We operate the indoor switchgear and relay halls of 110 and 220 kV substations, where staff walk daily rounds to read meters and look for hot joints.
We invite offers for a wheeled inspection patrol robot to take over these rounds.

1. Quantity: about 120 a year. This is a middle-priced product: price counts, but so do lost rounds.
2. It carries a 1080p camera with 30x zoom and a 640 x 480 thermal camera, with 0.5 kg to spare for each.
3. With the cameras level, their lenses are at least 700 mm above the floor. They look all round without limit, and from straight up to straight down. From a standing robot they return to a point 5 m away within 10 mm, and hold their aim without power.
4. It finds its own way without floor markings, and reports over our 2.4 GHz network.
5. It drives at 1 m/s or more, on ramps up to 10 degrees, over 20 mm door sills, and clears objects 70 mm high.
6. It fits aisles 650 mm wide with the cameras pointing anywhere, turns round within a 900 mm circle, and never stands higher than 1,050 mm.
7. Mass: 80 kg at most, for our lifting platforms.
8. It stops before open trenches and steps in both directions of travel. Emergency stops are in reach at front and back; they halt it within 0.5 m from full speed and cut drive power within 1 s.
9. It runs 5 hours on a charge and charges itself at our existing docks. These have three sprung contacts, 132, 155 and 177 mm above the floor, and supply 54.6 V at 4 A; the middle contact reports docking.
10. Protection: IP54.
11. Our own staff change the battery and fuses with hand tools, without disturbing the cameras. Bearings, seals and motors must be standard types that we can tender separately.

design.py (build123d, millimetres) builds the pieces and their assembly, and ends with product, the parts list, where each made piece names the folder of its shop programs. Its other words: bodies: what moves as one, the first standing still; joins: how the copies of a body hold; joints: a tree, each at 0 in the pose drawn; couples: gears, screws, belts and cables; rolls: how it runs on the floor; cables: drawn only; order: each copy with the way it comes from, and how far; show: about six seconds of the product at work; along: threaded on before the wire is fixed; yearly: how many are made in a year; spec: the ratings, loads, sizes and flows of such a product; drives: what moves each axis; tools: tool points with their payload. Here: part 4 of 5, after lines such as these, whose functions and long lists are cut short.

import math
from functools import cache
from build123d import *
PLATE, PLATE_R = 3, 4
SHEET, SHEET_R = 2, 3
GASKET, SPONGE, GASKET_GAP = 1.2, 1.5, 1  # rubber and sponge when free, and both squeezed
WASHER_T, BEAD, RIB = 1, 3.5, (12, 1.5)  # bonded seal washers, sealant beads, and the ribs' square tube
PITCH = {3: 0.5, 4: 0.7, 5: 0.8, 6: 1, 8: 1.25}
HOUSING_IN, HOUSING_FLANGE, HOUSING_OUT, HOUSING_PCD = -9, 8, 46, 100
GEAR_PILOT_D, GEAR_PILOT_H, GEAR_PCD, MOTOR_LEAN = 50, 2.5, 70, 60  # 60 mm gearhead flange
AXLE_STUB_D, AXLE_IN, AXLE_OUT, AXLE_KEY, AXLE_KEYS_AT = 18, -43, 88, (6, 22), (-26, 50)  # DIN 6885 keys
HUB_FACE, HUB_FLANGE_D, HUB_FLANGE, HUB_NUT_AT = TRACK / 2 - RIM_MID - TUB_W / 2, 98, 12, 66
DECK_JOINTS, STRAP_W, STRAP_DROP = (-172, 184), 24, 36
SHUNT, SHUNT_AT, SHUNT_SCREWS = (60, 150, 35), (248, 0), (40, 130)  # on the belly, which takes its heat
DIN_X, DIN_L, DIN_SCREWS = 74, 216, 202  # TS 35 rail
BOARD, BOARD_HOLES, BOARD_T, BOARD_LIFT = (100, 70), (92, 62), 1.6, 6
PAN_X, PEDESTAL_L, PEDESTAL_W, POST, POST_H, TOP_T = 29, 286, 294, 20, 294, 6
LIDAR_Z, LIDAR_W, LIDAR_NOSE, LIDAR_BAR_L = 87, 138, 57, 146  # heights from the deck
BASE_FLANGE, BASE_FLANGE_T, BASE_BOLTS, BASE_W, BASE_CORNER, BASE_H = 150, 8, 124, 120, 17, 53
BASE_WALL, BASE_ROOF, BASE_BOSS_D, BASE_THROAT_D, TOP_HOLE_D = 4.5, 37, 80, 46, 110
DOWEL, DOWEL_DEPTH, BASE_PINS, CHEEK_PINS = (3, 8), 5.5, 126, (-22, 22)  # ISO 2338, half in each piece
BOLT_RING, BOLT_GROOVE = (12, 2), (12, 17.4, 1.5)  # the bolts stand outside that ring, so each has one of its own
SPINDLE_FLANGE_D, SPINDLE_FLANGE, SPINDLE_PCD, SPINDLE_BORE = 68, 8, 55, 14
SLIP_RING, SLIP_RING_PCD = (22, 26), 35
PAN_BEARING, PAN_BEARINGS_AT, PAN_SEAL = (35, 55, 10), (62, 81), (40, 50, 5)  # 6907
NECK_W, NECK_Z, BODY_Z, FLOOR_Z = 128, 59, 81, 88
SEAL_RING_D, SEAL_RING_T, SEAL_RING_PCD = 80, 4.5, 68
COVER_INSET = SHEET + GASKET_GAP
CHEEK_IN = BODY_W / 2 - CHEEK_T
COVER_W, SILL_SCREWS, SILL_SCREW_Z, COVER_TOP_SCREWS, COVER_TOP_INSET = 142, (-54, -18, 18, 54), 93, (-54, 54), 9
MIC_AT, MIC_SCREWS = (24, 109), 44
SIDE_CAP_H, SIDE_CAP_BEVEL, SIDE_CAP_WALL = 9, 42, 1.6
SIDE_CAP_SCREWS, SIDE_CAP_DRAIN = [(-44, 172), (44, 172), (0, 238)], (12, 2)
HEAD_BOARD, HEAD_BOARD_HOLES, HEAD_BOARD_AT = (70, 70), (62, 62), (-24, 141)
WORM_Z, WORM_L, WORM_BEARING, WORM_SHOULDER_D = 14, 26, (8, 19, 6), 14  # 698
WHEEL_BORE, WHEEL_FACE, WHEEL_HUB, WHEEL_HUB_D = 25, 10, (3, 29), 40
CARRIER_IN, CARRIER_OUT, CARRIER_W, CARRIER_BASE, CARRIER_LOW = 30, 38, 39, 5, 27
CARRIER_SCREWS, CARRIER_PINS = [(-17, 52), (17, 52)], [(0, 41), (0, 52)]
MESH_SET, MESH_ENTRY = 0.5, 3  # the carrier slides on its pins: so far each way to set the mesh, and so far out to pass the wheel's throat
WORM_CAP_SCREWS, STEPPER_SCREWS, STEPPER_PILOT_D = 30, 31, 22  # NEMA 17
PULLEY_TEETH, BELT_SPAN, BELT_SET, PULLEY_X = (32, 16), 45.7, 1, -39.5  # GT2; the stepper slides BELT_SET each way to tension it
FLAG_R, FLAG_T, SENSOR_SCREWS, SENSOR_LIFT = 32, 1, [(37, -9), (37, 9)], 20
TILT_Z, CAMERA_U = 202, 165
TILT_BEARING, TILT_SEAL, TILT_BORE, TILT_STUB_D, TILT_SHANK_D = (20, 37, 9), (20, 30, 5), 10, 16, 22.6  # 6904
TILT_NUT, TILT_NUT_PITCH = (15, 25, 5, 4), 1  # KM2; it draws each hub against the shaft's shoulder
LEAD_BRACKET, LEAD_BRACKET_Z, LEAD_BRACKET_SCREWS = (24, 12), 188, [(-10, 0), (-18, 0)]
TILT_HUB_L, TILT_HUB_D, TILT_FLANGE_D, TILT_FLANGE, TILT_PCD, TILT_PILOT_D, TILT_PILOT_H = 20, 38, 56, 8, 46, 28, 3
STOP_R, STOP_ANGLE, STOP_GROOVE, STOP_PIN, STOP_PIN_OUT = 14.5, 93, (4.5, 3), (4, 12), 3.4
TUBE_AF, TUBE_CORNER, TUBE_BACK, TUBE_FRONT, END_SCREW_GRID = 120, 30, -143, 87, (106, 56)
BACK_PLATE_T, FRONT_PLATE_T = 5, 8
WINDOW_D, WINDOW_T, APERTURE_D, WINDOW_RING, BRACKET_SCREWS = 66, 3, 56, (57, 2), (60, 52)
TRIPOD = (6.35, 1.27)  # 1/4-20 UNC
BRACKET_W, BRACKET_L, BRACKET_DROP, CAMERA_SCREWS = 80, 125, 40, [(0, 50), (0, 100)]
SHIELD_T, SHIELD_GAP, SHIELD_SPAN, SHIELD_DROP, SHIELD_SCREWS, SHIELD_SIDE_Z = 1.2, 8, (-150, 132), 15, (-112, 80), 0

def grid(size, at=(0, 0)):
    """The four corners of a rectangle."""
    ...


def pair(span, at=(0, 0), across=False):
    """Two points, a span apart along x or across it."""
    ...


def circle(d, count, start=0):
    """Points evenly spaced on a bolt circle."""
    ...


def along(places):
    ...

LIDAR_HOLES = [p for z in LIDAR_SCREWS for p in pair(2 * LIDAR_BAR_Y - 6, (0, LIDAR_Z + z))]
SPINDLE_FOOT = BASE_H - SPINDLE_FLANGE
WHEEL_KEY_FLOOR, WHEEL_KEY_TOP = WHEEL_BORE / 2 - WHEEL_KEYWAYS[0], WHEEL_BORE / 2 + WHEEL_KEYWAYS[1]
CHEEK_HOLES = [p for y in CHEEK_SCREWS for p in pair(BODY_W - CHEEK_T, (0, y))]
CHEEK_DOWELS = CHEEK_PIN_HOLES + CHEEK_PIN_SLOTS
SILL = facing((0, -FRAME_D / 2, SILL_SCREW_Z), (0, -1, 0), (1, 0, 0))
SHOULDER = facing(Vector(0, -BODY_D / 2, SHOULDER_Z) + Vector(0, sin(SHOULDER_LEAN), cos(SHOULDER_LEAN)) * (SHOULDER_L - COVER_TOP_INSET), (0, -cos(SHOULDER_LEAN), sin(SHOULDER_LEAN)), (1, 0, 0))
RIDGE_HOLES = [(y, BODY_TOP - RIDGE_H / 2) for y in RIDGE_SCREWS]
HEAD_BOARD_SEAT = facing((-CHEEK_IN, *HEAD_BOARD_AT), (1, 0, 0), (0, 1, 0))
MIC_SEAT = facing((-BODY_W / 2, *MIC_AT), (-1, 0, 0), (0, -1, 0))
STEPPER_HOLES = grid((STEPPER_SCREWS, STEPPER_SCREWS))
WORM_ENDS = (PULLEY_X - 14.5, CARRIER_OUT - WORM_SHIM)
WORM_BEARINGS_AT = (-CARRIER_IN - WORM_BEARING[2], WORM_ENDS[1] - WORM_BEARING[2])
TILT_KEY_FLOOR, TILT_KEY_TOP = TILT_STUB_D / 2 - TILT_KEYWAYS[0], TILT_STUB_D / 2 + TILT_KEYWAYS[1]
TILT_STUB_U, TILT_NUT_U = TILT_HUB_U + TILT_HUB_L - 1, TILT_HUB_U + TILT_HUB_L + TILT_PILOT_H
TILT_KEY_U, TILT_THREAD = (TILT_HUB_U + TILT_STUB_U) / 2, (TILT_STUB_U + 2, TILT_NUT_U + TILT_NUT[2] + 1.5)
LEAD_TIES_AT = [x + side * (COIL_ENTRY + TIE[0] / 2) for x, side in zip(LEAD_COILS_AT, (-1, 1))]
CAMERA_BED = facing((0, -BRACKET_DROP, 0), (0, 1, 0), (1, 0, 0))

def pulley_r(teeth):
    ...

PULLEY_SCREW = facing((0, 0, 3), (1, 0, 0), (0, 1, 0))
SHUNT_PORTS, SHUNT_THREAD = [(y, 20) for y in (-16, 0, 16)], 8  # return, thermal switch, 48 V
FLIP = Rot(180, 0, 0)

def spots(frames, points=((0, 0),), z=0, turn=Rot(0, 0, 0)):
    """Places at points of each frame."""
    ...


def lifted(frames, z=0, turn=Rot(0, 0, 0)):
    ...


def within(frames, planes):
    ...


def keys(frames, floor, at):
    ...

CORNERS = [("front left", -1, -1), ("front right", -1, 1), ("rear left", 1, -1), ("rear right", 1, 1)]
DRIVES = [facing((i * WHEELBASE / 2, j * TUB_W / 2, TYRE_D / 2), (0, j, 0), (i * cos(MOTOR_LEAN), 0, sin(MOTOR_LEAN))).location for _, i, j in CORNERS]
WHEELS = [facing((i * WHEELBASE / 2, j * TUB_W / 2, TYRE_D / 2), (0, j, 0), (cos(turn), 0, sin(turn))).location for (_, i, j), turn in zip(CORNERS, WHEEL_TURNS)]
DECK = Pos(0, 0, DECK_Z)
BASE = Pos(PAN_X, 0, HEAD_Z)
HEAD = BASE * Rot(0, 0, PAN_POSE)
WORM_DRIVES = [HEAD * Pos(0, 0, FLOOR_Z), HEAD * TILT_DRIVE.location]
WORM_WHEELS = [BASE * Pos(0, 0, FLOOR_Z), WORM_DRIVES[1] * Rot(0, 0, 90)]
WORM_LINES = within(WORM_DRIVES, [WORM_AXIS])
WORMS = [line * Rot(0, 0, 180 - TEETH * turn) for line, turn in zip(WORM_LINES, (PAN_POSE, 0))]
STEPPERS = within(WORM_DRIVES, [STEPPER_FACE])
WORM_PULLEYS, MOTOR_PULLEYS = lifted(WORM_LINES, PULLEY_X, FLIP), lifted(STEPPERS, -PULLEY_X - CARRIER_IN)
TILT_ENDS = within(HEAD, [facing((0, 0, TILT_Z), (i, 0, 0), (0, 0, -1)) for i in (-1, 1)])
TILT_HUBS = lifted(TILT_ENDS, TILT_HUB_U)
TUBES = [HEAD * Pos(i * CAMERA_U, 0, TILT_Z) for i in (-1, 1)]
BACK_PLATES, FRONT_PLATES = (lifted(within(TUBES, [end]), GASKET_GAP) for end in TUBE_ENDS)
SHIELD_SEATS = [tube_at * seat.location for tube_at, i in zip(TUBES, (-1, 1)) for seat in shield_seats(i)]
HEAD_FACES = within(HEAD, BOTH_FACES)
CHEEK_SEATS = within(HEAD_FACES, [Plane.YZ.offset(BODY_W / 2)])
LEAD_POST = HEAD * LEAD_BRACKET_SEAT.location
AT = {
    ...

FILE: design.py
    "Bolt O-ring": spots(BASE, grid((BASE_BOLTS, BASE_BOLTS)), BOLT_GROOVE[2] / 2),
    "Base washer": spots(BASE, grid((BASE_BOLTS, BASE_BOLTS)), BASE_FLANGE_T),
    "Base bolt": spots(BASE, grid((BASE_BOLTS, BASE_BOLTS)), BASE_FLANGE_T + WASHER_T),
    "Base nut": spots(BASE, grid((BASE_BOLTS, BASE_BOLTS)), -TOP_T, FLIP),
    "Pan spindle": [BASE],
    "Spindle screw": spots(BASE, circle(SPINDLE_PCD, 4, 45), BASE_ROOF, FLIP),
    "Slip ring": lifted(BASE, SPINDLE_FOOT),
    "Slip ring rotor": lifted(HEAD, SPINDLE_FOOT),
    "Slip ring screw": spots(BASE, circle(SLIP_RING_PCD, 3), SPINDLE_FOOT - 2.5, FLIP),
    "Head floor": [HEAD],
    "Pan bearing outer": [HEAD * Pos(0, 0, z) for z in PAN_BEARINGS_AT],
    "Pan bearing inner": [BASE * Pos(0, 0, z) for z in PAN_BEARINGS_AT],
    "Pan spacer": lifted(HEAD, PAN_BEARINGS_AT[0] + PAN_BEARING[2]),
    "Spindle spacer": lifted(BASE, PAN_BEARINGS_AT[0] + PAN_BEARING[2]),
    "Seal ring": lifted(HEAD, NECK_Z),
    "Pan seal": lifted(HEAD, NECK_Z + 1, FLIP),
    "Seal ring screw": spots(HEAD, circle(SEAL_RING_PCD, 4, 45), NECK_Z - SEAL_RING_T, FLIP),
    "Worm wheel": WORM_WHEELS,
    "Wheel key": keys(WORM_WHEELS, WHEEL_KEY_FLOOR, WORM_Z),
    "Home flag": lifted(WORM_WHEELS, WHEEL_HUB[1]),
    "Locknut": lifted(WORM_WHEELS, WHEEL_HUB[1] + FLAG_T),
    "Worm carrier": WORM_DRIVES,
    "Carrier pin": spots(WORM_DRIVES, CARRIER_PINS, -DOWEL[1] / 2),
    "Carrier screw": spots(WORM_DRIVES, CARRIER_SCREWS, CARRIER_BASE),
    "Worm": WORMS,
    "Worm bearing outer": [line * Pos(0, 0, x) for line in WORM_LINES for x in WORM_BEARINGS_AT],
    "Worm bearing inner": [line * Pos(0, 0, x) for line in WORM_LINES for x in WORM_BEARINGS_AT],
    "Worm shim": lifted(WORM_LINES, WORM_ENDS[1]),
    "Worm cap": lifted(WORM_LINES, CARRIER_OUT),
    "Worm cap screw": spots(WORM_LINES, pair(WORM_CAP_SCREWS), CARRIER_OUT + PLATE),
    "Stepper": STEPPERS,
    "Stepper rotor": STEPPERS,
    "Stepper screw": spots(STEPPERS, STEPPER_HOLES, CARRIER_OUT - CARRIER_IN),
    "Worm pulley": WORM_PULLEYS,
    "Motor pulley": MOTOR_PULLEYS,
    "Pulley screw": lifted(within(WORM_PULLEYS, [PULLEY_SCREW]), 8) + lifted(within(MOTOR_PULLEYS, [PULLEY_SCREW]), 6),
    "Belt": lifted(WORM_LINES, PULLEY_X - 13.5),
    "Home sensor": lifted(WORM_DRIVES, SENSOR_LIFT),
    "Sensor spacer": spots(WORM_DRIVES, SENSOR_SCREWS),
    "Sensor screw": spots(WORM_DRIVES, SENSOR_SCREWS, SENSOR_LIFT + 5),
    "Drive cheek": [HEAD],
    "Board cheek": [HEAD],
    "Cheek pin": spots(HEAD, CHEEK_DOWELS, FLOOR_Z - DOWEL[1] / 2),
    "Cheek screw": spots(HEAD, CHEEK_HOLES, BODY_Z, FLIP),
    "Head ridge": [HEAD],
    "Ridge screw": spots(CHEEK_SEATS, RIDGE_HOLES),
    "Drive cap": CHEEK_SEATS[:1],
    "Board cap": CHEEK_SEATS[1:],
    "Side cap screw": spots(CHEEK_SEATS, SIDE_CAP_SCREWS, SIDE_CAP_H),
    "Head gasket": HEAD_FACES,
    "Sill spacer": spots(within(HEAD_FACES, [SILL]), along(SILL_SCREWS)),
    "Shoulder spacer": spots(within(HEAD_FACES, [SHOULDER]), along(COVER_TOP_SCREWS), -COVER_INSET),
    "Head cover": HEAD_FACES,
    "Sill screw": spots(within(HEAD_FACES, [SILL]), along(SILL_SCREWS), COVER_INSET),
    "Shoulder screw": spots(within(HEAD_FACES, [SHOULDER]), along(COVER_TOP_SCREWS)),
    "Board pillar": spots(HEAD * HEAD_BOARD_SEAT.location, grid(HEAD_BOARD_HOLES)),
    "Head board": lifted(HEAD * HEAD_BOARD_SEAT.location, 8),
    "Head board screw": spots(HEAD * HEAD_BOARD_SEAT.location, grid(HEAD_BOARD_HOLES), 8 + BOARD_T),
    "Microphone": [HEAD * MIC_SEAT.location],
    "Microphone screw": spots(HEAD * MIC_SEAT.location, pair(MIC_SCREWS), 3),
    "Lead bracket": [LEAD_POST],
    "Lead bracket screw": spots(LEAD_POST, LEAD_BRACKET_SCREWS, SHEET),
    "Bracket tie": [LEAD_POST],
    "Shaft tie": [TILT_ENDS[1] * Pos(0, 0, x) * Rot(0, 0, 90) for x in LEAD_TIES_AT],
    "Tilt shaft": TILT_ENDS[1:],
    "Tilt bearing outer": lifted(TILT_ENDS, CHEEK_IN),
    "Tilt bearing inner": lifted(TILT_ENDS, CHEEK_IN),
    "Tilt spring": lifted(TILT_ENDS[0], CHEEK_IN + TILT_BEARING[2]),
    "Tilt seal": lifted(TILT_ENDS, CHEEK_IN + TILT_BEARING[2] + 1),
    "Tilt key": keys(TILT_ENDS, TILT_KEY_FLOOR, TILT_KEY_U),
    "Tilt hub": TILT_HUBS,
    "Stop pin": spots(TILT_HUBS, [(STOP_R, 0)], -STOP_PIN_OUT),
    "Tilt locknut": lifted(TILT_ENDS, TILT_NUT_U),
    "Tube plug": lifted(TILT_ENDS, CAMERA_U + TUBE_AF / 2),
    "Tilt hub screw": spots(TILT_HUBS, circle(TILT_PCD, 4, 45), TILT_HUB_L - TILT_FLANGE, FLIP),
    "Camera tube": TUBES[:1],
    "Thermal tube": TUBES[1:],
    "Tube gasket": lifted(BACK_PLATES + FRONT_PLATES, -GASKET_GAP),
    "Back plate": BACK_PLATES,
    "Front plate": FRONT_PLATES,
    "Back plate screw": spots(BACK_PLATES, grid(END_SCREW_GRID), BACK_PLATE_T),
    "Front plate screw": spots(FRONT_PLATES, grid(END_SCREW_GRID), FRONT_PLATE_T),
    "Window O-ring": lifted(FRONT_PLATES, WINDOW_T + 0.4 * WINDOW_RING[1]),
    "Glass window": FRONT_PLATES[:1],
    "Germanium window": FRONT_PLATES[1:],
    "Camera bracket": FRONT_PLATES,
    "Bracket screw": spots(FRONT_PLATES, grid(BRACKET_SCREWS), -SHEET, FLIP),
    "Zoom camera": FRONT_PLATES[:1],
    "Thermal imager": FRONT_PLATES[1:],
    "Camera screw": spots(within(FRONT_PLATES, [CAMERA_BED]), CAMERA_SCREWS, -SHEET, FLIP),
    "Camera shield": TUBES[:1],
    "Thermal shield": TUBES[1:],
    "Shield spacer": spots(SHIELD_SEATS, along(SHIELD_SCREWS)),
    "Shield screw": spots(SHIELD_SEATS, along(SHIELD_SCREWS), SHIELD_GAP + SHIELD_T),
}

# Materials, finishes and bought units

SHEET_AL, BAR_AL, PROFILE_AL = "aluminium 5052-H32", "aluminium 6061-T6", "aluminium 6063-T6"
WHITE, BLUE, SILVER, BLACK_PLASTIC = "#f4eedc paint", "#2f5ae0 paint", "#d2cec6 paint", "black plastic"
GEARMOTOR = "servo gearmotor 48 V 200 W, 40:1 right-angle planetary gearbox, 0.4 N m brake 24 V 6 W with release lever, encoder"
STEPPER_NAME, SLIP_RING_NAME = "stepper motor NEMA 17, 0.5 N m, 24 V 1.2 A", "capsule slip ring 22 mm, 18 ways, 2 A"
LIDAR_NAME = "2D lidar scanner 190 degrees, 24 V 22 W"
ANTENNA = "glass-fibre antenna 2.4 GHz with swivel foot"
CABLE_TIE, FUSE_HOLDER = "nylon cable tie 2.5 x 100", "rail fuse holder with ceramic fuse 10 x 38, {} A 250 V DC"


def made(folder, material, finish, **more):
    return {"folder": folder, "material": material, "finish": finish, **more}


def bought(name, finish, grams, **more):
    return {"bought": name, "finish": finish, "grams": grams, **more}


def male(d, pitch, end, start=0):
    return {"male": True, "d": d, "pitch": pitch, "from": [0, 0, start], "to": [0, 0, end]}


def female(d, end, start=0, at=((0, 0),), pitch=None):
    return [{"male": False, "d": d, "pitch": pitch or PITCH[d], "from": [*p, start], "to": [*p, end]} for p in at]


def cross_thread(start, end):
    return [{"male": False, "d": 3, "pitch": PITCH[3], "from": [start, 0, 3], "to": [end, 0, 3]}]


CAMERA_THREADS = [{"male": False, "d": TRIPOD[0], "pitch": TRIPOD[1], "from": [x, -BRACKET_DROP, -y], "to": [x, 9.5 - BRACKET_DROP, -y]} for x, y in CAMERA_SCREWS]

PIECES = {
    "Tub shell": made("tub_shell", SHEET_AL, BLUE),
    "Tub nose": made("tub_nose", SHEET_AL, BLUE),
    "Tub tail": made("tub_tail", SHEET_AL, BLUE),
    "Side rail": made("side_rail", PROFILE_AL, BLUE),
    "End rail": made("end_rail", PROFILE_AL, BLUE),
    "Corner rail": made("corner_rail", PROFILE_AL, BLUE),
    "Tail nut": {"bought": "CLINCH M4"},
    "Stop button": bought("emergency stop button 22 mm, 2 NC, 24 V 3 A", "#e02a1e plastic", 45, threads=[male(22, 1, -16)]),
    "Panel nut": bought("panel nut M22x1", "black plastic", 3, threads=female(22, 5, pitch=1)),
    "Power button": bought("latching push button 19 mm, 48 V 5 A", "stainless steel", 25, threads=[male(19, 1, -16)]),
    "Power button nut": bought("panel nut M19x1", "nickel", 4, threads=female(19, 3, pitch=1)),
    "Reset button": bought("momentary push button 19 mm, 24 V 2 A", "stainless steel", 25, threads=[male(19, 1, -16)]),
    "Charge socket": bought("capped panel socket 19 mm, 2 poles, 60 V 10 A", "nickel", 25, threads=[male(19, 1, -16)]),
    "Range sensor": bought("ultrasonic range sensor in an angled bezel, 12 V 0.2 W", BLACK_PLASTIC, 15, threads=[male(19, 1, -16)]),
    "Tail unit nut": bought("panel nut M19x1", "nickel", 4, threads=female(19, 3, pitch=1)),
    "Main breaker": bought("toggle circuit breaker 40 A 80 V DC, breaks 5 kA", BLACK_PLASTIC, 75, threads=[male(12, 1, -11)]),
    "Breaker boot": bought("sealing boot with nut M12x1", BLACK_PLASTIC, 6, threads=female(12, 6, pitch=1)),
    "Radar wedge": made("radar_wedge", PROFILE_AL, "aluminium"),
    "Wedge screw": {"bought": "ISO4762 M4x8"},
    "Radar": bought("obstacle radar sensor 24 GHz, 12 V 1 W", "dark grey plastic", 25),
    "Radar screw": {"bought": "ISO4762 M4x8"},
    "Radar cover": made("radar_cover", "PA12", BLACK_PLASTIC),
    "Radar cover screw": {"bought": "TAPPING 2.9x9.5"},
    "Lead grommet": bought("split rubber grommet for a 14 mm hole, one lead", "black rubber", 1.4, material="rubber EPDM"),
    "Sensor pod": made("sensor_pod", "PA12", BLACK_PLASTIC),
    "Mirrored pod": made("mirrored_pod", "PA12", BLACK_PLASTIC),
    "Drop sensor": bought("laser time-of-flight range sensor 12 mm, class 1, 100 Hz, 12 V 0.2 W", BLACK_PLASTIC, 8),
    "Pod screw": {"bought": "TAPPING 2.9x9.5"},
    "Contact gasket": made("contact_gasket", "foam", "black foam"),
    "Contact spacer": bought("spacer washer 4.3 x 8 x 1", "stainless steel", 0.2),
    "Contact block": made("contact_block", "acetal (POM)", BLACK_PLASTIC),
    "Contact block screw": {"bought": "ISO4762 M4x20", "finish": "stainless steel"},
    "Contact strip": made("contact_strip", "copper", "nickel"),
    "Strip screw": {"bought": "ISO10642 M5x20", "finish": "stainless steel"},
    "Strip stud": {"bought": "ISO10642 M5x25", "finish": "stainless steel"},
    "Strip sleeve": bought("brass spacer 5.3 x 10 x 8", "nickel", 3.8),
    "Strip O-ring": {"bought": "ORING 10x1.5", "material": "rubber EPDM", "finish": "black rubber"},
    "Strip washer": bought("brass washer 5.3 x 15 x 1", "nickel", 1.3),
    "Strip nut": {"bought": "ISO4032 M5"},
    "Charge lug": bought("angled ring terminal M5, 1.5 mm2", "nickel", 2),
    "Lug washer": bought("conical spring washer DIN 6796 M5", "stainless steel", 0.7),
    "Lug nut": {"bought": "ISO4032 M5"},
    "Axle housing": made("axle_housing", BAR_AL, "aluminium"),
    "Housing O-ring": {"bought": "ORING 85x2", "material": "rubber NBR", "finish": "black rubber"},
    "Housing washer": bought("bonded seal washer M6, 6.7 x 11 x 1", "zinc steel", 0.4),
    "Housing screw": {"bought": "ISO4762 M6x12"},
    "Axle bearing outer": {"bought": "BEARING 6204"},
    "Axle bearing inner": {"bought": "BEARING 6204"},
    "Axle seal": bought("radial shaft seal 30x42x7 NBR", "black rubber", 8, material="rubber NBR"),
    "Axle circlip": bought("circlip DIN 472 47x1.75", "blackened steel", 6, material="spring steel", flexible=True),
    "Axle": made("axle", "alloy steel 42CrMo4", "steel", threads=[male(12, 1.75, HUB_NUT_AT - 1, AXLE_OUT)]),
    "Drive key": bought("parallel key DIN 6885 A 6x6x22", "steel", 6),
    "Hub key": bought("parallel key DIN 6885 A 6x6x22", "steel", 6),
    "Gearmotor": bought(GEARMOTOR, "dark grey paint", 2600, threads=female(5, HOUSING_IN - 13, HOUSING_IN, circle(GEAR_PCD, 4, 45))),
    "Gear output": bought(GEARMOTOR, "steel", 200),
    "Gearmotor washer": bought("bonded seal washer M5, 5.7 x 9 x 1", "zinc steel", 0.3),
    "Gearmotor screw": {"bought": "ISO4762 M5x30", "finish": "stainless steel"},
    "Hub": made("hub", "aluminium 7075-T6", "black anodised aluminium"),
    "Axle washer": bought("heavy washer DIN 7349, 13 x 30 x 6", "zinc steel", 27),
    "Axle nut": {"bought": "ISO7040 M12"},
    "Rim": made("rim", "aluminium A356", SILVER),
    "Tyre": bought("foam-cored tyre 300x76 without bead wires, for an 8 inch split rim", "black rubber", 1100, material="rubber NR"),
    "Rim ring": made("rim_ring", SHEET_AL, SILVER),
    "Rim ring screw": {"bought": "ISO7380 M5x12", "finish": "stainless steel"},
    "Lug bolt": {"bought": "ISO4762 M8x20", "finish": "stainless steel"},
    "Hub cap": made("hub_cap", BAR_AL, SILVER),
    "Hatch nut": {"bought": "CLINCH M5"},
    "Battery hatch": made("battery_hatch", SHEET_AL, BLUE),
    "Hatch gasket": made("hatch_gasket", "foam", "black foam"),
    "Hatch spacer": {"bought": "ISO7089 M5", "finish": "stainless steel"},
    "Hatch washer": bought("bonded seal washer M5, 5.7 x 10 x 1", "zinc steel", 0.4),
    "Hatch screw": {"bought": "ISO7380 M5x12", "finish": "stainless steel"},
    "Battery tray": made("battery_tray", SHEET_AL, "aluminium"),
    "Tray nut": {"bought": "CLINCH M5"},
    "Tray washer": bought("bonded seal washer M5, 5.7 x 10 x 1", "zinc steel", 0.4),
    "Tray screw": {"bought": "ISO7380 M5x10", "finish": "stainless steel"},
    "Bay wall": made("bay_wall", SHEET_AL, "aluminium"),
    "Wall nut": {"bought": "CLINCH M5"},
    "Brim nut": {"bought": "CLINCH M5"},
    "Driver nut": {"bought": "CLINCH M4"},
    "Belly washer": bought("bonded seal washer M5, 5.7 x 10 x 1", "zinc steel", 0.4),
    "Belly screw": {"bought": "ISO7380 M5x10", "finish": "stainless steel"},
    "Servo driver": bought("dual servo driver 48 V, 2 x 20 A peak, CAN, brake outputs with their own 24 V input, quick stop and safe torque off inputs", "black paint", 550),
    "Driver screw": {"bought": "ISO4762 M4x8"},
    "Battery mat": made("battery_mat", "foam", "dark grey foam"),
    "Battery": bought("lithium battery pack 48 V 20 Ah with BMS protection and thermistor", "#2f5d8a plastic", 9000),
    "Battery pad": made("battery_pad", "foam", "dark grey foam"),
    "Shelf": made("shelf", SHEET_AL, "aluminium"),
    "Shelf nut": {"bought": "CLINCH M4"},
    "Shelf standoff": {"bought": "STANDOFF M3x8"},
    "Shelf screw": {"bought": "ISO4762 M5x8"},
    "Power board": made("power_board", "FR4", "green"),
    "Motion board": made("motion_board", "FR4", "green"),
    "Board screw": {"bought": "ISO4762 M3x6"},
    "Inertial unit": bought("inertial sensor unit, 12 V 0.3 W", "#c8641e paint", 25),
    "Inertial unit screw": {"bought": "ISO4762 M4x8"},
    "DIN rail": bought(f"top-hat rail TS 35, cut to {DIN_L}", "zinc steel", 72),
    "DIN rail screw": {"bought": "ISO7380 M4x6"},
    "Precharge module": bought("rail precharge module 48 V, 22 ohm 25 W, with coil output", "light grey plastic", 80),
    "Branch fuse": bought(FUSE_HOLDER.format(5), "light grey plastic", 60),
    "Shunt fuse": bought(FUSE_HOLDER.format(16), "light grey plastic", 60),
    "Charge fuse": bought(FUSE_HOLDER.format(6), "light grey plastic", 60),
    "Contactor": bought("rail contactor 63 A 48 V DC with mirror contact, coil 24 V 4 W", "light grey plastic", 230),
    "Safety relay": bought("two-channel safety relay 24 V 2 W, 3 instant and 2 delayed contacts of 5 A, monitored reset", "#e8c21a plastic", 370),
    "Return block": bought("rail terminal block, 6 ways, 57 A", "#2f5d8a plastic", 70),
    "Shunt regulator": bought("shunt regulator 57 V, 800 W peak, with its resistor and a thermal switch 100 C", "black paint", 350, threads=female(5, SHUNT_THREAD, 0, grid(SHUNT_SCREWS))),
    "Deck seal": bought("self-adhesive EPDM sponge cord 4 x 3, by the metre", "black foam", 4, material="foam"),
    "Front deck": made("front_deck", "ABS", WHITE),
    "Rear deck": made("rear_deck", "ABS", WHITE),
    "Mid deck": made("mid_deck", SHEET_AL, WHITE),
    "Deck strap": made("deck_strap", SHEET_AL, WHITE),
    "Deck rib": made("deck_rib", PROFILE_AL, "aluminium"),
    "Rib screw": {"bought": "TAPPING 2.9x9.5", "finish": "stainless steel"},
    "Joint strip": bought("self-adhesive EPDM sponge strip, 3 mm, by the metre", "black foam", 1, material="foam"),
    "Deck nut": {"bought": "CLINCH M4"},
    "End deck washer": bought("bonded seal washer M5, 5.7 x 10 x 1", "zinc steel", 0.4),
    "End deck screw": {"bought": "ISO7380 M5x12", "finish": "stainless steel"},
    "Mid deck washer": bought("bonded seal washer M5, 5.7 x 10 x 1", "zinc steel", 0.4),
    "Mid deck screw": {"bought": "ISO7380 M5x12", "finish": "stainless steel"},
    "Lamp base": bought("LED signal lamp 50 mm, 12 V 1 W", "#d2501e paint", 40, threads=[male(22, 1, -16)]),
    "Lamp lens": bought("LED signal lamp 50 mm, 12 V 1 W", "#fbeee0 plastic", 10),
    "Antenna mount": bought(ANTENNA, "nickel", 35, threads=[male(16, 1, -14)]),
    "Antenna foot": bought(ANTENNA, "stainless steel", 50),
    "Antenna": bought(ANTENNA, "#74767e plastic", 70),
    "Antenna plate": made("antenna_plate", SHEET_AL, "aluminium"),
    "Antenna nut": bought("panel nut M16x1", "nickel", 6, threads=female(16, 4, pitch=1)),
    "Post": made("post", BAR_AL, "aluminium"),
    "Pedestal rail": made("pedestal_rail", PROFILE_AL, "aluminium"),
    "Post screw": {"bought": "ISO4762 M5x12"},
    "Pedestal front": made("pedestal_front", SHEET_AL, WHITE),
    "Pedestal back": made("pedestal_back", SHEET_AL, WHITE),
    "Panel screw": {"bought": "ISO7380 M4x10", "finish": "stainless steel"},
    "Pedestal top": made("pedestal_top", SHEET_AL, WHITE),
    "Top screw": {"bought": "ISO7380 M5x16", "finish": "stainless steel"},
    "Panel bead": bought("neutral silicone sealant", "light grey rubber", 2, material="silicone"),
    "Rail bead": bought("neutral silicone sealant", "light grey rubber", 2, material="silicone"),
    "Side gasket": made("side_gasket", "foam", "black foam"),
    "Cover spacer": bought("spacer washer 4.3 x 8 x 1", "stainless steel", 0.2),
    "Cover rib": made("cover_rib", PROFILE_AL, "aluminium"),
    "Side cover": made("side_cover", SHEET_AL, WHITE),
    "Thumb screw": bought("knurled thumb screw M4x10", BLACK_PLASTIC, 3, threads=[male(4, 0.7, -10)]),
    "Climate sensor": bought("temperature and humidity sensor 16 mm, 12 V 0.1 W", BLACK_PLASTIC, 12, threads=[male(16, 1, -14)]),
    "Climate sensor nut": bought("panel nut M16x1", "nickel", 6, threads=female(16, 4, pitch=1)),
    "Lidar bar": made("lidar_bar", BAR_AL, "aluminium"),
    "Lidar": bought(LIDAR_NAME, "#e6c9a6 paint", 2300, threads=[dict(male=False, d=6, pitch=1, **{"from": [x, 0, z - LIDAR_Z], "to": [x, 14, z - LIDAR_Z]}) for x, z in LIDAR_HOLES]),
    "Lidar optics": bought(LIDAR_NAME, BLACK_PLASTIC, 400),
    "Lidar screw": {"bought": "ISO4762 M6x35"},
    "Lidar hood": made("lidar_hood", SHEET_AL, WHITE),
    "Hood cheek": made("hood_cheek", SHEET_AL, WHITE),
    "Hood washer": {"bought": "ISO7089 M5", "finish": "stainless steel"},
    "Hood screw": {"bought": "ISO4762 M5x12", "finish": "stainless steel"},
    "Plug cover": made("plug_cover", SHEET_AL, "black paint"),
    "Plug cover nut": {"bought": "CLINCH M4"},
    "Plug cover screw": {"bought": "ISO4762 M4x8"},
    "Panel grommet": bought("split rubber grommet for a 44 mm hole, two leads", "black rubber", 13, material="rubber EPDM"),
    "Computer tray": made("computer_tray", SHEET_AL, "aluminium"),
    "Computer tray screw": {"bought": "ISO4762 M4x8"},
    "Tray post": bought("spacer 4.3 x 10 x 18", "aluminium", 3),
    "Tray post screw": {"bought": "ISO4762 M4x25"},
    "Tray grommet": bought("rubber grommet for a 20 mm hole, 2 mm wall", "black rubber", 1.2, material="rubber EPDM"),
    "Unit nut": {"bought": "CLINCH M4"},
    "Unit screw": {"bought": "ISO4762 M4x8"},
    "Computer": bought("fanless industrial computer 12 V 25 W", "dark grey paint", 1100),
    "Router": bought("industrial wireless router with 5 Ethernet ports, 12 V 5 W", "black paint", 300),
    "Converter 24 V": bought("DC-DC converter 48 V to 24 V 5 A", "aluminium", 250),
    "Converter 12 V": bought("DC-DC converter 48 V to 12 V 6 A", "aluminium", 250),
    "Fuse block": bought("fuse block with five blade fuses 2 A 32 V", BLACK_PLASTIC, 55),
    "Pan base": made("pan_base", BAR_AL, WHITE),
    "Base pin": {"bought": "ISO2338 3x8"},
    "Base O-ring": {"bought": "ORING 138x2", "material": "rubber NBR", "finish": "black rubber"},
    "Bolt O-ring": {"bought": "ORING 12x2", "material": "rubber NBR", "finish": "black rubber"},
    "Base washer": bought("bonded seal washer M8, 8.7 x 16 x 1", "zinc steel", 1),
    "Base bolt": {"bought": "ISO4017 M8x25", "finish": "stainless steel"},
    "Base nut": {"bought": "ISO7040 M8"},
    "Pan spindle": made("pan_spindle", "stainless steel 303", "stainless steel", threads=[male(25, 1.5, FLOOR_Z + WHEEL_HUB[1], FLOOR_Z + WHEEL_HUB[1] + FLAG_T + 8.5)]),
    "Spindle screw": {"bought": "ISO4762 M5x16"},
    "Slip ring": bought(SLIP_RING_NAME, BLACK_PLASTIC, 30),
    "Slip ring rotor": bought(SLIP_RING_NAME, BLACK_PLASTIC, 8),
    "Slip ring screw": {"bought": "ISO4762 M3x8"},
    "Head floor": made("head_floor", BAR_AL, WHITE),
    "Pan bearing outer": bought("ball bearing 6907-2RS 35x55x10", "steel", 50),
    "Pan bearing inner": bought("ball bearing 6907-2RS 35x55x10", "steel", 25),
    "Pan spacer": made("pan_spacer", BAR_AL, "aluminium"),
    "Spindle spacer": made("spindle_spacer", BAR_AL, "aluminium"),
    "Seal ring": made("seal_ring", BAR_AL, "black anodised aluminium"),
    "Pan seal": bought("radial shaft seal 40x50x5 NBR", "black rubber", 7, material="rubber NBR"),
    "Seal ring screw": {"bought": "ISO10642 M4x12", "finish": "stainless steel"},
    "Worm wheel": bought("throated worm wheel, module 1, 60 teeth, right hand, bore 25 H7 with keyway 8 x 3.3 to DIN 6885", "bronze", 310, material="phosphor bronze"),
    "Wheel key": bought("parallel key DIN 6885 A 8x7x18", "steel", 7),
    "Home flag": made("home_flag", "stainless steel 304", "stainless steel"),
    "Locknut": bought("locknut KM5 M25x1.5", "steel", 25, threads=female(25, 7, pitch=1.5)),
    "Worm carrier": made("worm_carrier", BAR_AL, "aluminium"),
    "Carrier pin": {"bought": "ISO2338 3x8"},
    "Carrier screw": {"bought": "ISO4762 M4x10"},
    "Worm": made("worm", "alloy steel 42CrMo4", "steel"),
    "Worm bearing outer": {"bought": "BEARING 698"},
    "Worm bearing inner": {"bought": "BEARING 698"},
    "Worm shim": bought("shim ring 15 x 19, selected in steps of 0.01", "steel", 0.5),
    "Worm cap": made("worm_cap", SHEET_AL, "aluminium"),
    "Worm cap screw": {"bought": "ISO4762 M3x10"},
    "Stepper": bought(STEPPER_NAME, "black paint", 330, threads=female(3, -4.5, 0, STEPPER_HOLES)),
    "Stepper rotor": bought(STEPPER_NAME, "steel", 9),
    "Stepper screw": {"bought": "ISO4762 M3x12"},
    "Worm pulley": bought("timing pulley GT2 32 teeth, bore 8", "aluminium", 12, threads=cross_thread(4, pulley_r(PULLEY_TEETH[0]) + 2)),
    "Motor pulley": bought("timing pulley GT2 16 teeth, bore 5", "aluminium", 4, threads=cross_thread(2.5, pulley_r(PULLEY_TEETH[1]) + 2)),
    "Pulley screw": {"bought": "ISO4026 M3x4"},
    "Belt": bought("timing belt GT2 140 x 6", "black rubber", 2, material="rubber CR"),
    "Home sensor": bought("photo-interrupter sensor 3.3 V 20 mA", BLACK_PLASTIC, 4),
    "Sensor spacer": bought("spacer 3.2 x 6 x 20", "aluminium", 1),
    "Sensor screw": {"bought": "ISO4762 M3x30"},
    "Drive cheek": made("drive_cheek", BAR_AL, WHITE),
    "Board cheek": made("board_cheek", BAR_AL, WHITE),
    "Cheek pin": {"bought": "ISO2338 3x8"},
    "Cheek screw": {"bought": "ISO4762 M4x16", "finish": "stainless steel"},
    "Head ridge": made("head_ridge", PROFILE_AL, WHITE),
    "Ridge screw": {"bought": "ISO10642 M4x16", "finish": "stainless steel"},
    "Drive cap": made("drive_cap", "PA12", WHITE),
    "Board cap": made("board_cap", "PA12", WHITE),
    "Side cap screw": {"bought": "ISO7380 M3x14", "finish": "stainless steel"},
    "Head gasket": made("head_gasket", "foam", "black foam"),
    "Sill spacer": bought("spacer washer 3.2 x 6 x 1", "stainless steel", 0.2),
    "Shoulder spacer": bought("spacer washer 4.3 x 8 x 1", "stainless steel", 0.2),
    "Head cover": made("head_cover", SHEET_AL, WHITE),
    "Sill screw": {"bought": "ISO7380 M3x8", "finish": "stainless steel"},
    "Shoulder screw": {"bought": "ISO7380 M4x8", "finish": "stainless steel"},
    "Board pillar": bought("hexagon pillar M3x8, male and female", "brass", 2, threads=[male(3, 0.5, -5), *female(3, 2, 8)]),
    "Head board": made("head_board", "FR4", "green"),
    "Head board screw": {"bought": "ISO4762 M3x6"},
    "Microphone": bought("weatherproof microphone 12 V 0.2 W", "#e2d6c0 paint", 45),
    "Microphone screw": {"bought": "ISO4762 M3x8", "finish": "stainless steel"},
    "Lead bracket": made("lead_bracket", SHEET_AL, "aluminium"),
    "Lead bracket screw": {"bought": "ISO4762 M3x6"},
    "Bracket tie": bought(CABLE_TIE, BLACK_PLASTIC, 0.2, material="PA6", flexible=True),
    "Shaft tie": bought(CABLE_TIE, BLACK_PLASTIC, 0.3, material="PA6", flexible=True),
    "Tilt shaft": made("tilt_shaft", "stainless steel 303", "stainless steel", threads=[male(25, 1.5, CHEEK_IN - WHEEL_HUB[1] - FLAG_T - 10, CHEEK_IN - WHEEL_HUB[1]),
                                                                                        *[male(TILT_NUT[0], TILT_NUT_PITCH, *(side * u for u in TILT_THREAD)) for side in (-1, 1)]]),
    "Tilt bearing outer": bought("ball bearing 6904-2RS 20x37x9", "steel", 25),
    "Tilt bearing inner": bought("ball bearing 6904-2RS 20x37x9", "steel", 12),
    "Tilt spring": bought("wave washer for a 37 mm bearing, 2.5 free, 80 N at 1", "steel", 1, material="spring steel"),
    "Tilt seal": bought("radial shaft seal 20x30x5 NBR", "black rubber", 4, material="rubber NBR"),
    "Tilt key": bought("low parallel key DIN 6885-3 A 5x3x16", "steel", 1.8),
    "Tilt hub": made("tilt_hub", BAR_AL, WHITE),
    "Stop pin": bought("hardened dowel pin ISO 8734 4x12", "steel", 1.2),
    "Tilt locknut": bought("locknut KM2 M15x1", "steel", 10, threads=female(TILT_NUT[0], TILT_NUT[2], pitch=TILT_NUT_PITCH)),
    "Tube plug": bought("blind rubber grommet for a 28 mm hole, 5 mm wall", "light grey rubber", 3, material="rubber EPDM"),
    "Tilt hub screw": {"bought": "ISO4762 M4x12", "finish": "stainless steel"},
    "Camera tube": made("camera_tube", PROFILE_AL, WHITE),
    "Thermal tube": made("thermal_tube", PROFILE_AL, WHITE),
    "Tube gasket": made("tube_gasket", "rubber EPDM", "black rubber"),
    "Back plate": made("back_plate", BAR_AL, WHITE),
    "Front plate": made("front_plate", BAR_AL, WHITE),
    "Back plate screw": {"bought": "ISO10642 M4x16", "finish": "stainless steel"},
    "Front plate screw": {"bought": "ISO10642 M4x16", "finish": "stainless steel"},
    "Window O-ring": {"bought": "ORING 57x2", "material": "rubber NBR", "finish": "black rubber"},
    "Glass window": bought("coated glass window 66 x 3", "clear", 26, material="glass"),
    "Germanium window": bought("coated germanium window 66 x 3", "#3a3040 plastic", 55, material="glass"),
    "Camera bracket": made("camera_bracket", SHEET_AL, "black anodised aluminium"),
    "Bracket screw": {"bought": "ISO4762 M3x6"},
    "Zoom camera": bought("network zoom camera 1080p 30x, 12 V 5 W", "black paint", 350, threads=CAMERA_THREADS),
    "Thermal imager": bought("network thermal camera 640 x 480, 12 V 3 W", "black paint", 300, threads=CAMERA_THREADS),
    "Camera screw": bought("button screw 1/4-20 x 3/8", "stainless steel", 3, threads=[male(*TRIPOD, -9.5)]),
    "Camera shield": made("camera_shield", SHEET_AL, WHITE),
    "Thermal shield": made("thermal_shield", SHEET_AL, WHITE),
    "Shield spacer": bought("spacer 4.3 x 8 x 8", "aluminium", 0.6),
    "Shield screw": {"bought": "ISO7380 M4x14", "finish": "stainless steel"},
}

# Links, joins and the order of assembly

UP, DOWN, ALONG_X, AGAINST_X, ALONG_Y = (0, 0, 1), (0, 0, -1), (1, 0, 0), (-1, 0, 0), (0, 1, 0)


def point(frame, *local):
    return [round(v, 3) for v in (frame * Pos(*local)).position]


def heading(frame, way=UP):
    return [round(v, 6) for v in (frame * Pos(*way)).position - frame.position]


def every(*names):
    return [f"{name}-{k + 1}" for name in names for k in range(len(AT[name]))]


def share(k, parts, *names):
    """The copies that belong to the kth of several like assemblies."""
    return [f"{name}-{n + 1}" for name in names for n in range(k * len(AT[name]) // parts, (k + 1) * len(AT[name]) // parts)]


def frame_of(copy):
    name, _, number = copy.rpartition("-")
    return AT[name][int(number) - 1]


def put(copies, way=UP, travel=40):
    """Steps for copies that come in along a direction of their own."""
    ways = {}
    for copy in copies:
        ways.setdefault(tuple(v + 0.0 for v in heading(frame_of(copy), way)), []).append(copy)
    return [{"put": names, "from": list(direction), "travel": travel} for direction, names in ways.items()]


def together(copies, way=UP, travel=40):
    """One step for the parts of a bought unit."""
    return [{"put": copies, "from": heading(frame_of(copies[0]), way), "travel": travel}]


def group(name, first, steps, way=UP, travel=100):
    """Built aside on its first piece, then put in along a direction of that piece."""
    return [{"group": name, "steps": [{"put": [first]}, *steps]}, {"put": [f"@{name}"], "from": heading(frame_of(first), way), "travel": travel}]


def steered(copies, frame, *moves):
    """One step of several straight moves in a frame, from the place outward."""
    return [{"put": copies, "path": [heading(frame, move) for move in moves]}]


def bearing(name, number):
    return [f"{name} outer-{number}", f"{name} inner-{number}"]


def wheel_drive_steps(k):
    mine, drive = lambda *names: share(k, 4, *names), DRIVES[k]
    axle = [*together(bearing("Axle bearing", 2 * k + 1), DOWN, 60), *together(bearing("Axle bearing", 2 * k + 2), UP, 80), *put(mine("Drive key", "Hub key"), UP, 15)]
    housing = [*group(f"axle {k + 1}", *mine("Axle"), axle, DOWN, 110), *put(mine("Axle circlip"), DOWN, 60), *put(mine("Axle seal"), UP, 60), *put(mine("Housing O-ring"), DOWN, 60)]
    return [*group(f"axle unit {k + 1}", *mine("Axle housing"), housing), *put(mine("Housing washer"), UP, 20), *put(mine("Housing screw"), UP, 20),
            {"put": mine("Gearmotor", "Gear output"), "path": [[42 * v for v in heading(drive, DOWN)], [0, 0, 260]]}, *put(mine("Gearmotor washer")), *put(mine("Gearmotor screw")),
            *put(mine("Hub"), UP, 60), *put(mine("Axle washer")), *put(mine("Axle nut"))]


def wheel_steps(k):
    mine = lambda *names: share(k, 4, *names)
    return [*group(f"wheel {k + 1}", *mine("Rim"), [*put(mine("Tyre"), DOWN, 90), *put(mine("Rim ring"), DOWN), *put(mine("Rim ring screw"))]), *put(mine("Lug bolt")), *put(mine("Hub cap"))]


def wall_steps(k):
    mine = lambda *names: share(k, 2, *names)
    return group(f"bay wall {k + 1}", *mine("Bay wall"), [*put(mine("Wall nut", "Brim nut", "Driver nut"), UP, 10), *put(mine("Servo driver")), *put(mine("Driver screw"))], ALONG_Y, 260)


def worm_drive_steps(k):
    mine = lambda *names: share(k, 2, *names)
    worm = [*together(bearing("Worm bearing", 2 * k + 1), DOWN), *together(bearing("Worm bearing", 2 * k + 2))]
    carrier = [*group(f"worm {k + 1}", *mine("Worm"), worm), *put(mine("Worm shim")), *put(mine("Worm cap")), *put(mine("Worm cap screw"))]
    return [*put(mine("Carrier pin")), group(f"carrier {k + 1}", *mine("Worm carrier"), carrier)[0], *steered([f"@carrier {k + 1}"], WORM_DRIVES[k], (0, MESH_ENTRY, 0), (0, 0, 180)),
            *put(mine("Carrier screw")),  # tightened with the carrier pushed into mesh, to the backlash at the wheel's tightest place
            *together(mine("Stepper", "Stepper rotor"), DOWN, 110), *put(mine("Stepper screw")),
            *put(mine("Worm pulley", "Motor pulley")), *put([f"Pulley screw-{k + 1}", f"Pulley screw-{k + 3}"], UP, 8),
            {"put": mine("Belt"), "in_place": "wound"},  # an endless belt, walked over the flanges with the stepper slid in
            *put(mine("Sensor spacer")), *put(mine("Home sensor"), ALONG_X), *put(mine("Sensor screw"))]


def worm_wheel_steps(k):
    return [*steered([f"Wheel key-{k + 1}"], AT["Wheel key"][k], (0, 0, 5), (180, 0, 0)), *[step for copy in share(k, 2, "Worm wheel", "Home flag", "Locknut") for step in put([copy], UP, 180)]]


def housing_steps(k, tube_name, window, imager, shield):
    mine = lambda *names: share(k, 2, *names)
    front = [*put(mine("Window O-ring"), DOWN), *put([window], DOWN), *put(mine("Camera bracket"), DOWN), *put(mine("Bracket screw")), *put([imager], ALONG_Y, 90), *put(mine("Camera screw"))]
    hub = [*group(f"tilt hub {k + 1}", *mine("Tilt hub"), put(mine("Stop pin"), DOWN), DOWN), *put(mine("Tilt hub screw"))]
    return [*put(mine("Tilt key"), UP, 12), *group(f"housing {k + 1}", tube_name, hub, (2 * k - 1, 0, 0), 60),
            *put(mine("Tilt locknut"), UP, TUBE_AF + 10), *put(mine("Tube plug")),  # the nut is run on through the empty tube's outer wall
            *put([f"Tube gasket-{k + 3}"]), *group(f"window {k + 1}", *mine("Front plate"), front, UP, 150), *put(mine("Front plate screw")),
            *put(mine("Shield spacer")), *put([shield], (2 * k - 1, 0, 1), 60), *put(mine("Shield screw"))]


FLOOR_STEPS = [*together(bearing("Pan bearing", 2), DOWN), *put(every("Pan spacer", "Spindle spacer"), DOWN), *together(bearing("Pan bearing", 1), DOWN),
               *group("pan seal", "Seal ring-1", put(every("Pan seal")), DOWN), *put(every("Seal ring screw"))]
BOARD_CHEEK_STEPS = [*put(every("Cheek pin")[::2], DOWN), *put(["Tilt seal-1"], DOWN), *put(every("Tilt spring"), DOWN), *put(every("Board pillar")), *put(every("Head board")), *put(every("Head board screw")),
                     *put(every("Microphone")), *put(every("Microphone screw")), *put(every("Lead bracket")), *put(every("Lead bracket screw"))]
TILT_SHAFT_STEPS = [*worm_wheel_steps(1), *together(bearing("Tilt bearing", 1), UP, 60), *together(bearing("Tilt bearing", 2), UP, 60)]  # pressed on by their inner rings

TILT_STEPS = [*put(every("Cheek pin")[1::2], DOWN), *put(["Tilt seal-2"], DOWN), *group("tilt shaft", "Tilt shaft-1", TILT_SHAFT_STEPS, DOWN), *worm_drive_steps(1),
              *group("board cheek", "Board cheek-1", BOARD_CHEEK_STEPS, AGAINST_X), *put(every("Head ridge")), *put(every("Ridge screw"))]
HEAD_STEPS = [*together(every("Slip ring", "Slip ring rotor"), DOWN), *put(every("Slip ring screw")),
              *group("floor", "Head floor-1", FLOOR_STEPS), *worm_wheel_steps(0), *worm_drive_steps(0), *group("tilt", "Drive cheek-1", TILT_STEPS), *put(every("Cheek screw"), UP, 60),
              *put(every("Drive cap", "Board cap"), UP, 50), *put(every("Side cap screw")),
              *housing_steps(0, "Camera tube-1", "Glass window-1", "Zoom camera-1", "Camera shield-1"), *housing_steps(1, "Thermal tube-1", "Germanium window-1", "Thermal imager-1", "Thermal shield-1"),
              # With the housings' backs and the head still open, the camera leads go through the tilt shaft, small plug first, and are coiled and tied
              *[{"put": [copy], "in_place": "tied"} for copy in every("Shaft tie", "Bracket tie")],
              *put(["Tube gasket-1", "Tube gasket-2"]), *put(every("Back plate")), *put(every("Back plate screw")),
              *put(every("Head gasket"), (0, -1, 0)), *put(every("Sill spacer", "Shoulder spacer")), *put(every("Head cover"), (0, -1, 0)), *put(every("Sill screw", "Shoulder screw"))]
TOP_STEPS = [*put(every("Base O-ring", "Bolt O-ring", "Base pin")), *put(every("Pan base")), *put(every("Base washer"), UP, 60), *put(every("Base bolt"), UP, 60), *put(every("Base nut")), *group("head", "Pan spindle-1", HEAD_STEPS), *put(every("Spindle screw"), UP, 70)]
FRONT_PANEL_STEPS = [*put(every("Panel grommet")), *put(every("Climate sensor")), *put(every("Climate sensor nut")), *put(["Stop button-1"]), *put(["Panel nut-1"]),
                     *group("plug cover", "Plug cover-1", put(every("Plug cover nut"), UP, 10)), *put(every("Plug cover screw")),
                     *put(every("Lidar bar")), *together(every("Lidar", "Lidar optics"), UP, 170), *put(every("Lidar screw")), *group("hood", "Lidar hood-1", put(every("Hood cheek"), DOWN), UP, 180), *put(every("Hood washer")), *put(every("Hood screw"))]
COMPUTER_STEPS = [*put(every("Unit nut"), UP, 10), *put(every("Tray grommet")), *put(every("Computer", "Router", "Converter 24 V", "Converter 12 V", "Fuse block")), *put(every("Unit screw"))]
MID_DECK_STEPS = [*put(every("Deck nut")), *put(every("Deck strap")), *put(every("Joint strip"), DOWN), *put(every("Tray post")), *group("computer tray", "Computer tray-1", COMPUTER_STEPS), *put(every("Computer tray screw", "Tray post screw")),
                  *[step for k in range(2) for step in group(f"side frame {k + 1}", f"Pedestal rail-{2 * k + 1}", [*put([f"Pedestal rail-{2 * k + 2}"], ALONG_Y), *put([f"Post-{k + 1}", f"Post-{k + 3}"], ALONG_X)], (0, 0, 1 - 2 * k))],
                  *put(every("Post screw")), *group("front panel", "Pedestal front-1", FRONT_PANEL_STEPS, ALONG_Y, 320),
                  *group("back panel", "Pedestal back-1", [*put(["Stop button-2"]), *put(["Panel nut-3"])], ALONG_Y, 300), *put(every("Panel screw"))]
RAIL_UNITS = ("Precharge module", "Contactor", "Return block", "Safety relay", "Branch fuse", "Shunt fuse", "Charge fuse")
POD_COPIES = [f"{name}-{k}" for k in (1, 2) for name in ("Sensor pod", "Mirrored pod")]
SHELF_PADS, TRAY_PADS = every("Battery pad")[:2], every("Battery pad")[2:]
CONTACT_STEPS = [*put(every("Strip sleeve")), *put(every("Strip O-ring")), *put(every("Contact strip")), *put(every("Strip screw", "Strip stud")),
                 *put(every("Strip washer")), *put(every("Strip nut", "Charge lug")), *put(every("Lug washer")), *put(every("Lug nut"))]
SHELF_STEPS = [*put(every("Shelf nut")), *put(every("Shelf standoff"), DOWN), *put(every("Power board", "Motion board", "Inertial unit", "DIN rail")), *put(every("Board screw", "Inertial unit screw", "DIN rail screw")),
               *put(every(*RAIL_UNITS)), *put(SHELF_PADS)]
HATCH_STEPS = [*put(every("Hatch gasket")), *put(every("Hatch spacer")), *group("battery tray", "Battery tray-1", [*put(every("Tray nut"), UP, 10), *put(TRAY_PADS)]),
               *put(every("Tray washer"), UP, 20), *put(every("Tray screw"), UP, 20), *put(every("Battery mat"), UP, 60), *put(every("Battery"), UP, 60)]
REAR_DECK_STEPS = [*put(["Deck rib-2"]), *put(share(1, 2, "Rib screw")), *put(every("Antenna plate"), DOWN),
                   *[step for k in range(2) for step in together(share(k, 2, "Antenna mount", "Antenna foot", "Antenna"))], *put(every("Antenna nut"))]
ORDER = [
    {"put": ["Tub shell-1"]}, *put(every("Hatch nut"), UP, 10), *put(every("Tub nose"), DOWN), *group("tail", "Tub tail-1", put(every("Tail nut")), DOWN, 40),
    *put(every("Side rail", "End rail")), *put(every("Corner rail")), *put(every("Deck seal")),
    *put(every("Lead grommet")),
    *put(every("Power button", "Reset button", "Charge socket", "Range sensor", "Main breaker")), *put(every("Power button nut", "Tail unit nut", "Breaker boot")),
    *group("radar", "Radar wedge-1", [*put(every("Radar")), *put(every("Radar screw"))]), *put(every("Wedge screw")), *put(every("Radar cover")), *put(every("Radar cover screw")),
    *[step for k in range(4) for step in group(f"drop sensor {k + 1}", POD_COPIES[k], put([f"Drop sensor-{k + 1}"]))], *put(every("Pod screw"), UP, 15),
    *put(every("Contact gasket", "Contact spacer")),
    *group("contacts", "Contact block-1", CONTACT_STEPS), *put(every("Contact block screw")),
    *put(every("Shunt regulator"), UP, 260), *[step for k in range(4) for step in wheel_drive_steps(k)],
    *[step for k in range(2) for step in wall_steps(k)], *put(every("Belly washer"), UP, 20), *put(every("Belly screw"), UP, 20),
    *group("shelf", "Shelf-1", SHELF_STEPS), *put(every("Shelf screw")),
    *group("front deck", "Front deck-1", [*put(["Deck rib-1"]), *put(share(0, 2, "Rib screw")), *together(every("Lamp base", "Lamp lens")), *put(["Panel nut-2"])]),
    *group("pedestal", "Mid deck-1", MID_DECK_STEPS), *put(every("Mid deck washer")), *put(every("Mid deck screw")),
    *group("top", "Pedestal top-1", TOP_STEPS), *put(every("Top screw"), UP, 20),
    *[{"put": [copy], "in_place": "poured"} for copy in every("Panel bead", "Rail bead")],  # gunned in through the open sides
    # The pack goes in last, and is changed the same way: its plugs are reached under the rear deck, which slides out from under its strap, and it is lowered on the hatch
    *group("battery", "Battery hatch-1", HATCH_STEPS, DOWN, 170), *put(every("Hatch washer"), UP, 20), *put(every("Hatch screw"), UP, 20),
    group("rear deck", "Rear deck-1", REAR_DECK_STEPS)[0], *steered(["@rear deck"], DECK, (STRAP_W / 2 + 1, 0, 0), (0, 0, 40), (220, 0, 0)), *put(every("End deck washer")), *put(every("End deck screw")),
    *[step for k in range(2) for step in group(f"side cover {k + 1}", f"Side cover-{k + 1}", [*put(share(k, 2, "Cover rib")), *put(share(k, 2, "Side gasket", "Cover spacer"), DOWN)])],
    *put(every("Thumb screw")), *[step for k in range(4) for step in wheel_steps(k)],
]

BODIES = {
    "chassis": ["Tub shell-1"],
    **{f"{name} wheel": share(k, 4, "Axle", "Axle bearing inner", "Drive key", "Hub key", "Gear output", "Hub", "Axle washer", "Axle nut", "Rim", "Tyre", "Rim ring", "Rim ring screw", "Lug bolt", "Hub cap") for k, (name, _, _) in enumerate(CORNERS)},
    "head": every("Head floor", "Pan bearing outer", "Pan spacer", "Seal ring", "Pan seal", "Seal ring screw", "Slip ring rotor", "Worm carrier", "Carrier pin", "Carrier screw", "Worm bearing outer", "Worm shim", "Worm cap", "Worm cap screw",
                  "Stepper", "Stepper screw", "Belt", "Home sensor", "Sensor spacer", "Sensor screw", "Drive cheek", "Board cheek", "Cheek pin", "Cheek screw", "Head ridge", "Ridge screw", "Head gasket", "Head cover", "Sill screw",
                  "Sill spacer", "Shoulder spacer", "Shoulder screw", "Board pillar", "Head board", "Head board screw", "Microphone", "Microphone screw", "Tilt bearing outer", "Tilt spring", "Tilt seal",
                  "Drive cap", "Board cap", "Side cap screw", "Lead bracket", "Lead bracket screw", "Bracket tie"),
    "cameras": share(1, 2, "Worm wheel", "Wheel key", "Home flag", "Locknut") + every(
        "Tilt shaft", "Tilt bearing inner", "Tilt key", "Tilt hub", "Stop pin", "Tilt locknut", "Tube plug", "Shaft tie", "Tilt hub screw", "Camera tube", "Thermal tube", "Tube gasket", "Back plate", "Front plate", "Back plate screw", "Front plate screw",
        "Window O-ring", "Glass window", "Germanium window", "Camera bracket", "Bracket screw", "Zoom camera", "Thermal imager", "Camera screw", "Camera shield", "Thermal shield", "Shield spacer", "Shield screw"),
    **{f"{axis} worm": share(k, 2, "Worm", "Worm bearing inner", "Worm pulley") + [f"Pulley screw-{k + 1}"] for k, axis in enumerate(("pan", "tilt"))},
    **{f"{axis} rotor": share(k, 2, "Stepper rotor", "Motor pulley") + [f"Pulley screw-{k + 3}"] for k, axis in enumerate(("pan", "tilt"))},
}


def joined(name, other, how):
    """Each copy of one piece with its share of the other's copies."""
    firsts, others = every(name), every(other)
    return [[copy, others[k * len(others) // len(firsts)], how] for k, copy in enumerate(firsts)]


# Screws in metal, the locknuts and the dowels are set with medium threadlocker, which also seals the threads that run through a wall; thumb screws are dry. It is not drawn
# The faces of posts, cheeks, ridge, seal ring, spindle flange and tilt hubs, and the hubs' keyways, are bedded in a film of sealant. It is not drawn
# Lamp, antennas, buttons, socket and panel sensors seat on gaskets of their own. These are not drawn
# The worms and their wheels are packed with PTFE gear grease, which the sealed head keeps clean; the strip screws' heads are bedded in sealant. Neither is drawn
JOINS = [
    *[row for name in ("Tub nose", "Tub tail", "Side rail") for row in joined(name, "Tub shell", "weld")],  # TIG
    ["End rail-1", "Tub nose-1", "weld"], ["End rail-2", "Tub tail-1", "weld"], *[[copy, ("Tub nose-1", "Tub tail-1")[k // 2], "weld"] for k, copy in enumerate(every("Corner rail"))],
    *[[copy, other, "weld"] for k, copy in enumerate(every("Corner rail")) for other in (f"End rail-{k // 2 + 1}", f"Side rail-{2 - k % 2}")],
    *joined("Deck strap", "Mid deck", "weld"), *joined("Hood cheek", "Lidar hood", "weld"),
    *[[f"Pedestal rail-{k + 1}", f"Post-{k // 2 + n}", "weld"] for k in range(4) for n in (1, 3)],  # dressed flush
    *[row for name, sheet in (("Tail nut", "Tub tail"), ("Hatch nut", "Tub shell"), ("Tray nut", "Battery tray"), ("Wall nut", "Bay wall"), ("Brim nut", "Bay wall"), ("Driver nut", "Bay wall"), ("Shelf nut", "Shelf"), ("Shelf standoff", "Shelf"),
                              ("Deck nut", "Mid deck"), ("Plug cover nut", "Plug cover"), ("Unit nut", "Computer tray")) for row in joined(name, sheet, "press")],
    *[row for name, seat in (("Axle bearing inner", "Axle"), ("Pan bearing inner", "Pan spindle"), ("Tilt bearing inner", "Tilt shaft"), ("Axle seal", "Axle housing"), ("Hub cap", "Rim"), ("Tyre", "Rim"), ("Pan bearing outer", "Head floor"), ("Pan seal", "Seal ring"),
                             ("Worm bearing inner", "Worm"), ("Base pin", "Pedestal top")) for row in joined(name, seat, "press")],
    ["Tilt seal-1", "Board cheek-1", "press"], ["Tilt seal-2", "Drive cheek-1", "press"], *[[copy, ("Head floor-1", "Drive cheek-1")[k // 2], "press"] for k, copy in enumerate(every("Carrier pin"))],
    *[[copy, ("Board cheek-1", "Drive cheek-1")[k % 2], "press"] for k, copy in enumerate(every("Cheek pin"))],
    *joined("Axle circlip", "Axle housing", "snap"), *[[copy, "Shelf-1", "glue"] for copy in SHELF_PADS], *[[copy, "Battery tray-1", "glue"] for copy in TRAY_PADS],
    *[row for name in RAIL_UNITS for row in joined(name, "DIN rail", "snap")], *joined("Deck seal", "Side rail", "glue"), *joined("Antenna plate", "Rear deck", "glue"), *[[copy, pod, "glue"] for copy, pod in zip(every("Drop sensor"), POD_COPIES)],
    *[[copy, ("Tub nose-1", "Tub tail-1")[k // 2], "glue"] for k, copy in enumerate(POD_COPIES)], *joined("Radar cover", "Tub nose", "glue"),  # screwed down on a bed of silicone
    ["Deck rib-1", "Front deck-1", "glue"], ["Deck rib-2", "Rear deck-1", "glue"], *joined("Joint strip", "Mid deck", "glue"), *joined("Stop pin", "Tilt hub", "glue"),
    *[row for name, sheet in (("Cover rib", "Side cover"), ("Cover spacer", "Side cover"), ("Side gasket", "Side cover"), ("Contact gasket", "Tub tail"), ("Contact spacer", "Tub tail"), ("Head gasket", "Head cover"),
                              ("Hatch gasket", "Battery hatch"), ("Hatch spacer", "Battery hatch"))
      for row in joined(name, sheet, "glue")],
    *[[copy, ("Mid deck-1", "Pedestal top-1")[k % 2], "glue"] for k, copy in enumerate(every("Panel bead", "Rail bead"))],
    *joined("Shaft tie", "Tilt shaft", "tie"), *joined("Bracket tie", "Lead bracket", "tie"),
]


def hinge(name, on, moves, frame, axis=None, **more):
    return {"name": name, "type": "hinge", "on": on, "moves": moves, "at": point(frame, 0, 0, 0), "axis": axis or heading(frame), **more}


JOINTS = [
    *[hinge(f"{name} wheel", "chassis", f"{name} wheel", WHEELS[k], [0, -1, 0]) for k, (name, _, _) in enumerate(CORNERS)],
    hinge("pan", "chassis", "head", BASE * Pos(0, 0, FLOOR_Z)),
    hinge("tilt", "head", "cameras", TILT_ENDS[1], range=[-90, 90]),  # the controller's; the stop pins meet 4 degrees further on
    *[hinge(f"{axis} worm", "head", f"{axis} worm", WORM_LINES[k]) for k, axis in enumerate(("pan", "tilt"))],
    *[hinge(f"{axis} rotor", "head", f"{axis} rotor", STEPPERS[k], heading(WORM_LINES[k])) for k, axis in enumerate(("pan", "tilt"))],
]


# Harness: every route is a list of corners

BLACK, RED, GREY, DATA, YELLOW, BLUE_LEAD = "black rubber", "#c0281e plastic", "grey plastic", "#2f7d4a plastic", "#e8c21a plastic", "#2f5d8a plastic"


def place(frame, *local):
    return (frame * Pos(*local)).position


def out_of(frame, local, length, way=UP):
    """A socket, and the first corner in front of it."""
    return [place(frame, *local), place(frame, *(Vector(local) + Vector(way) * length))]


def rising(socket, level):
    return [socket, Vector(socket.X, socket.Y, level)]
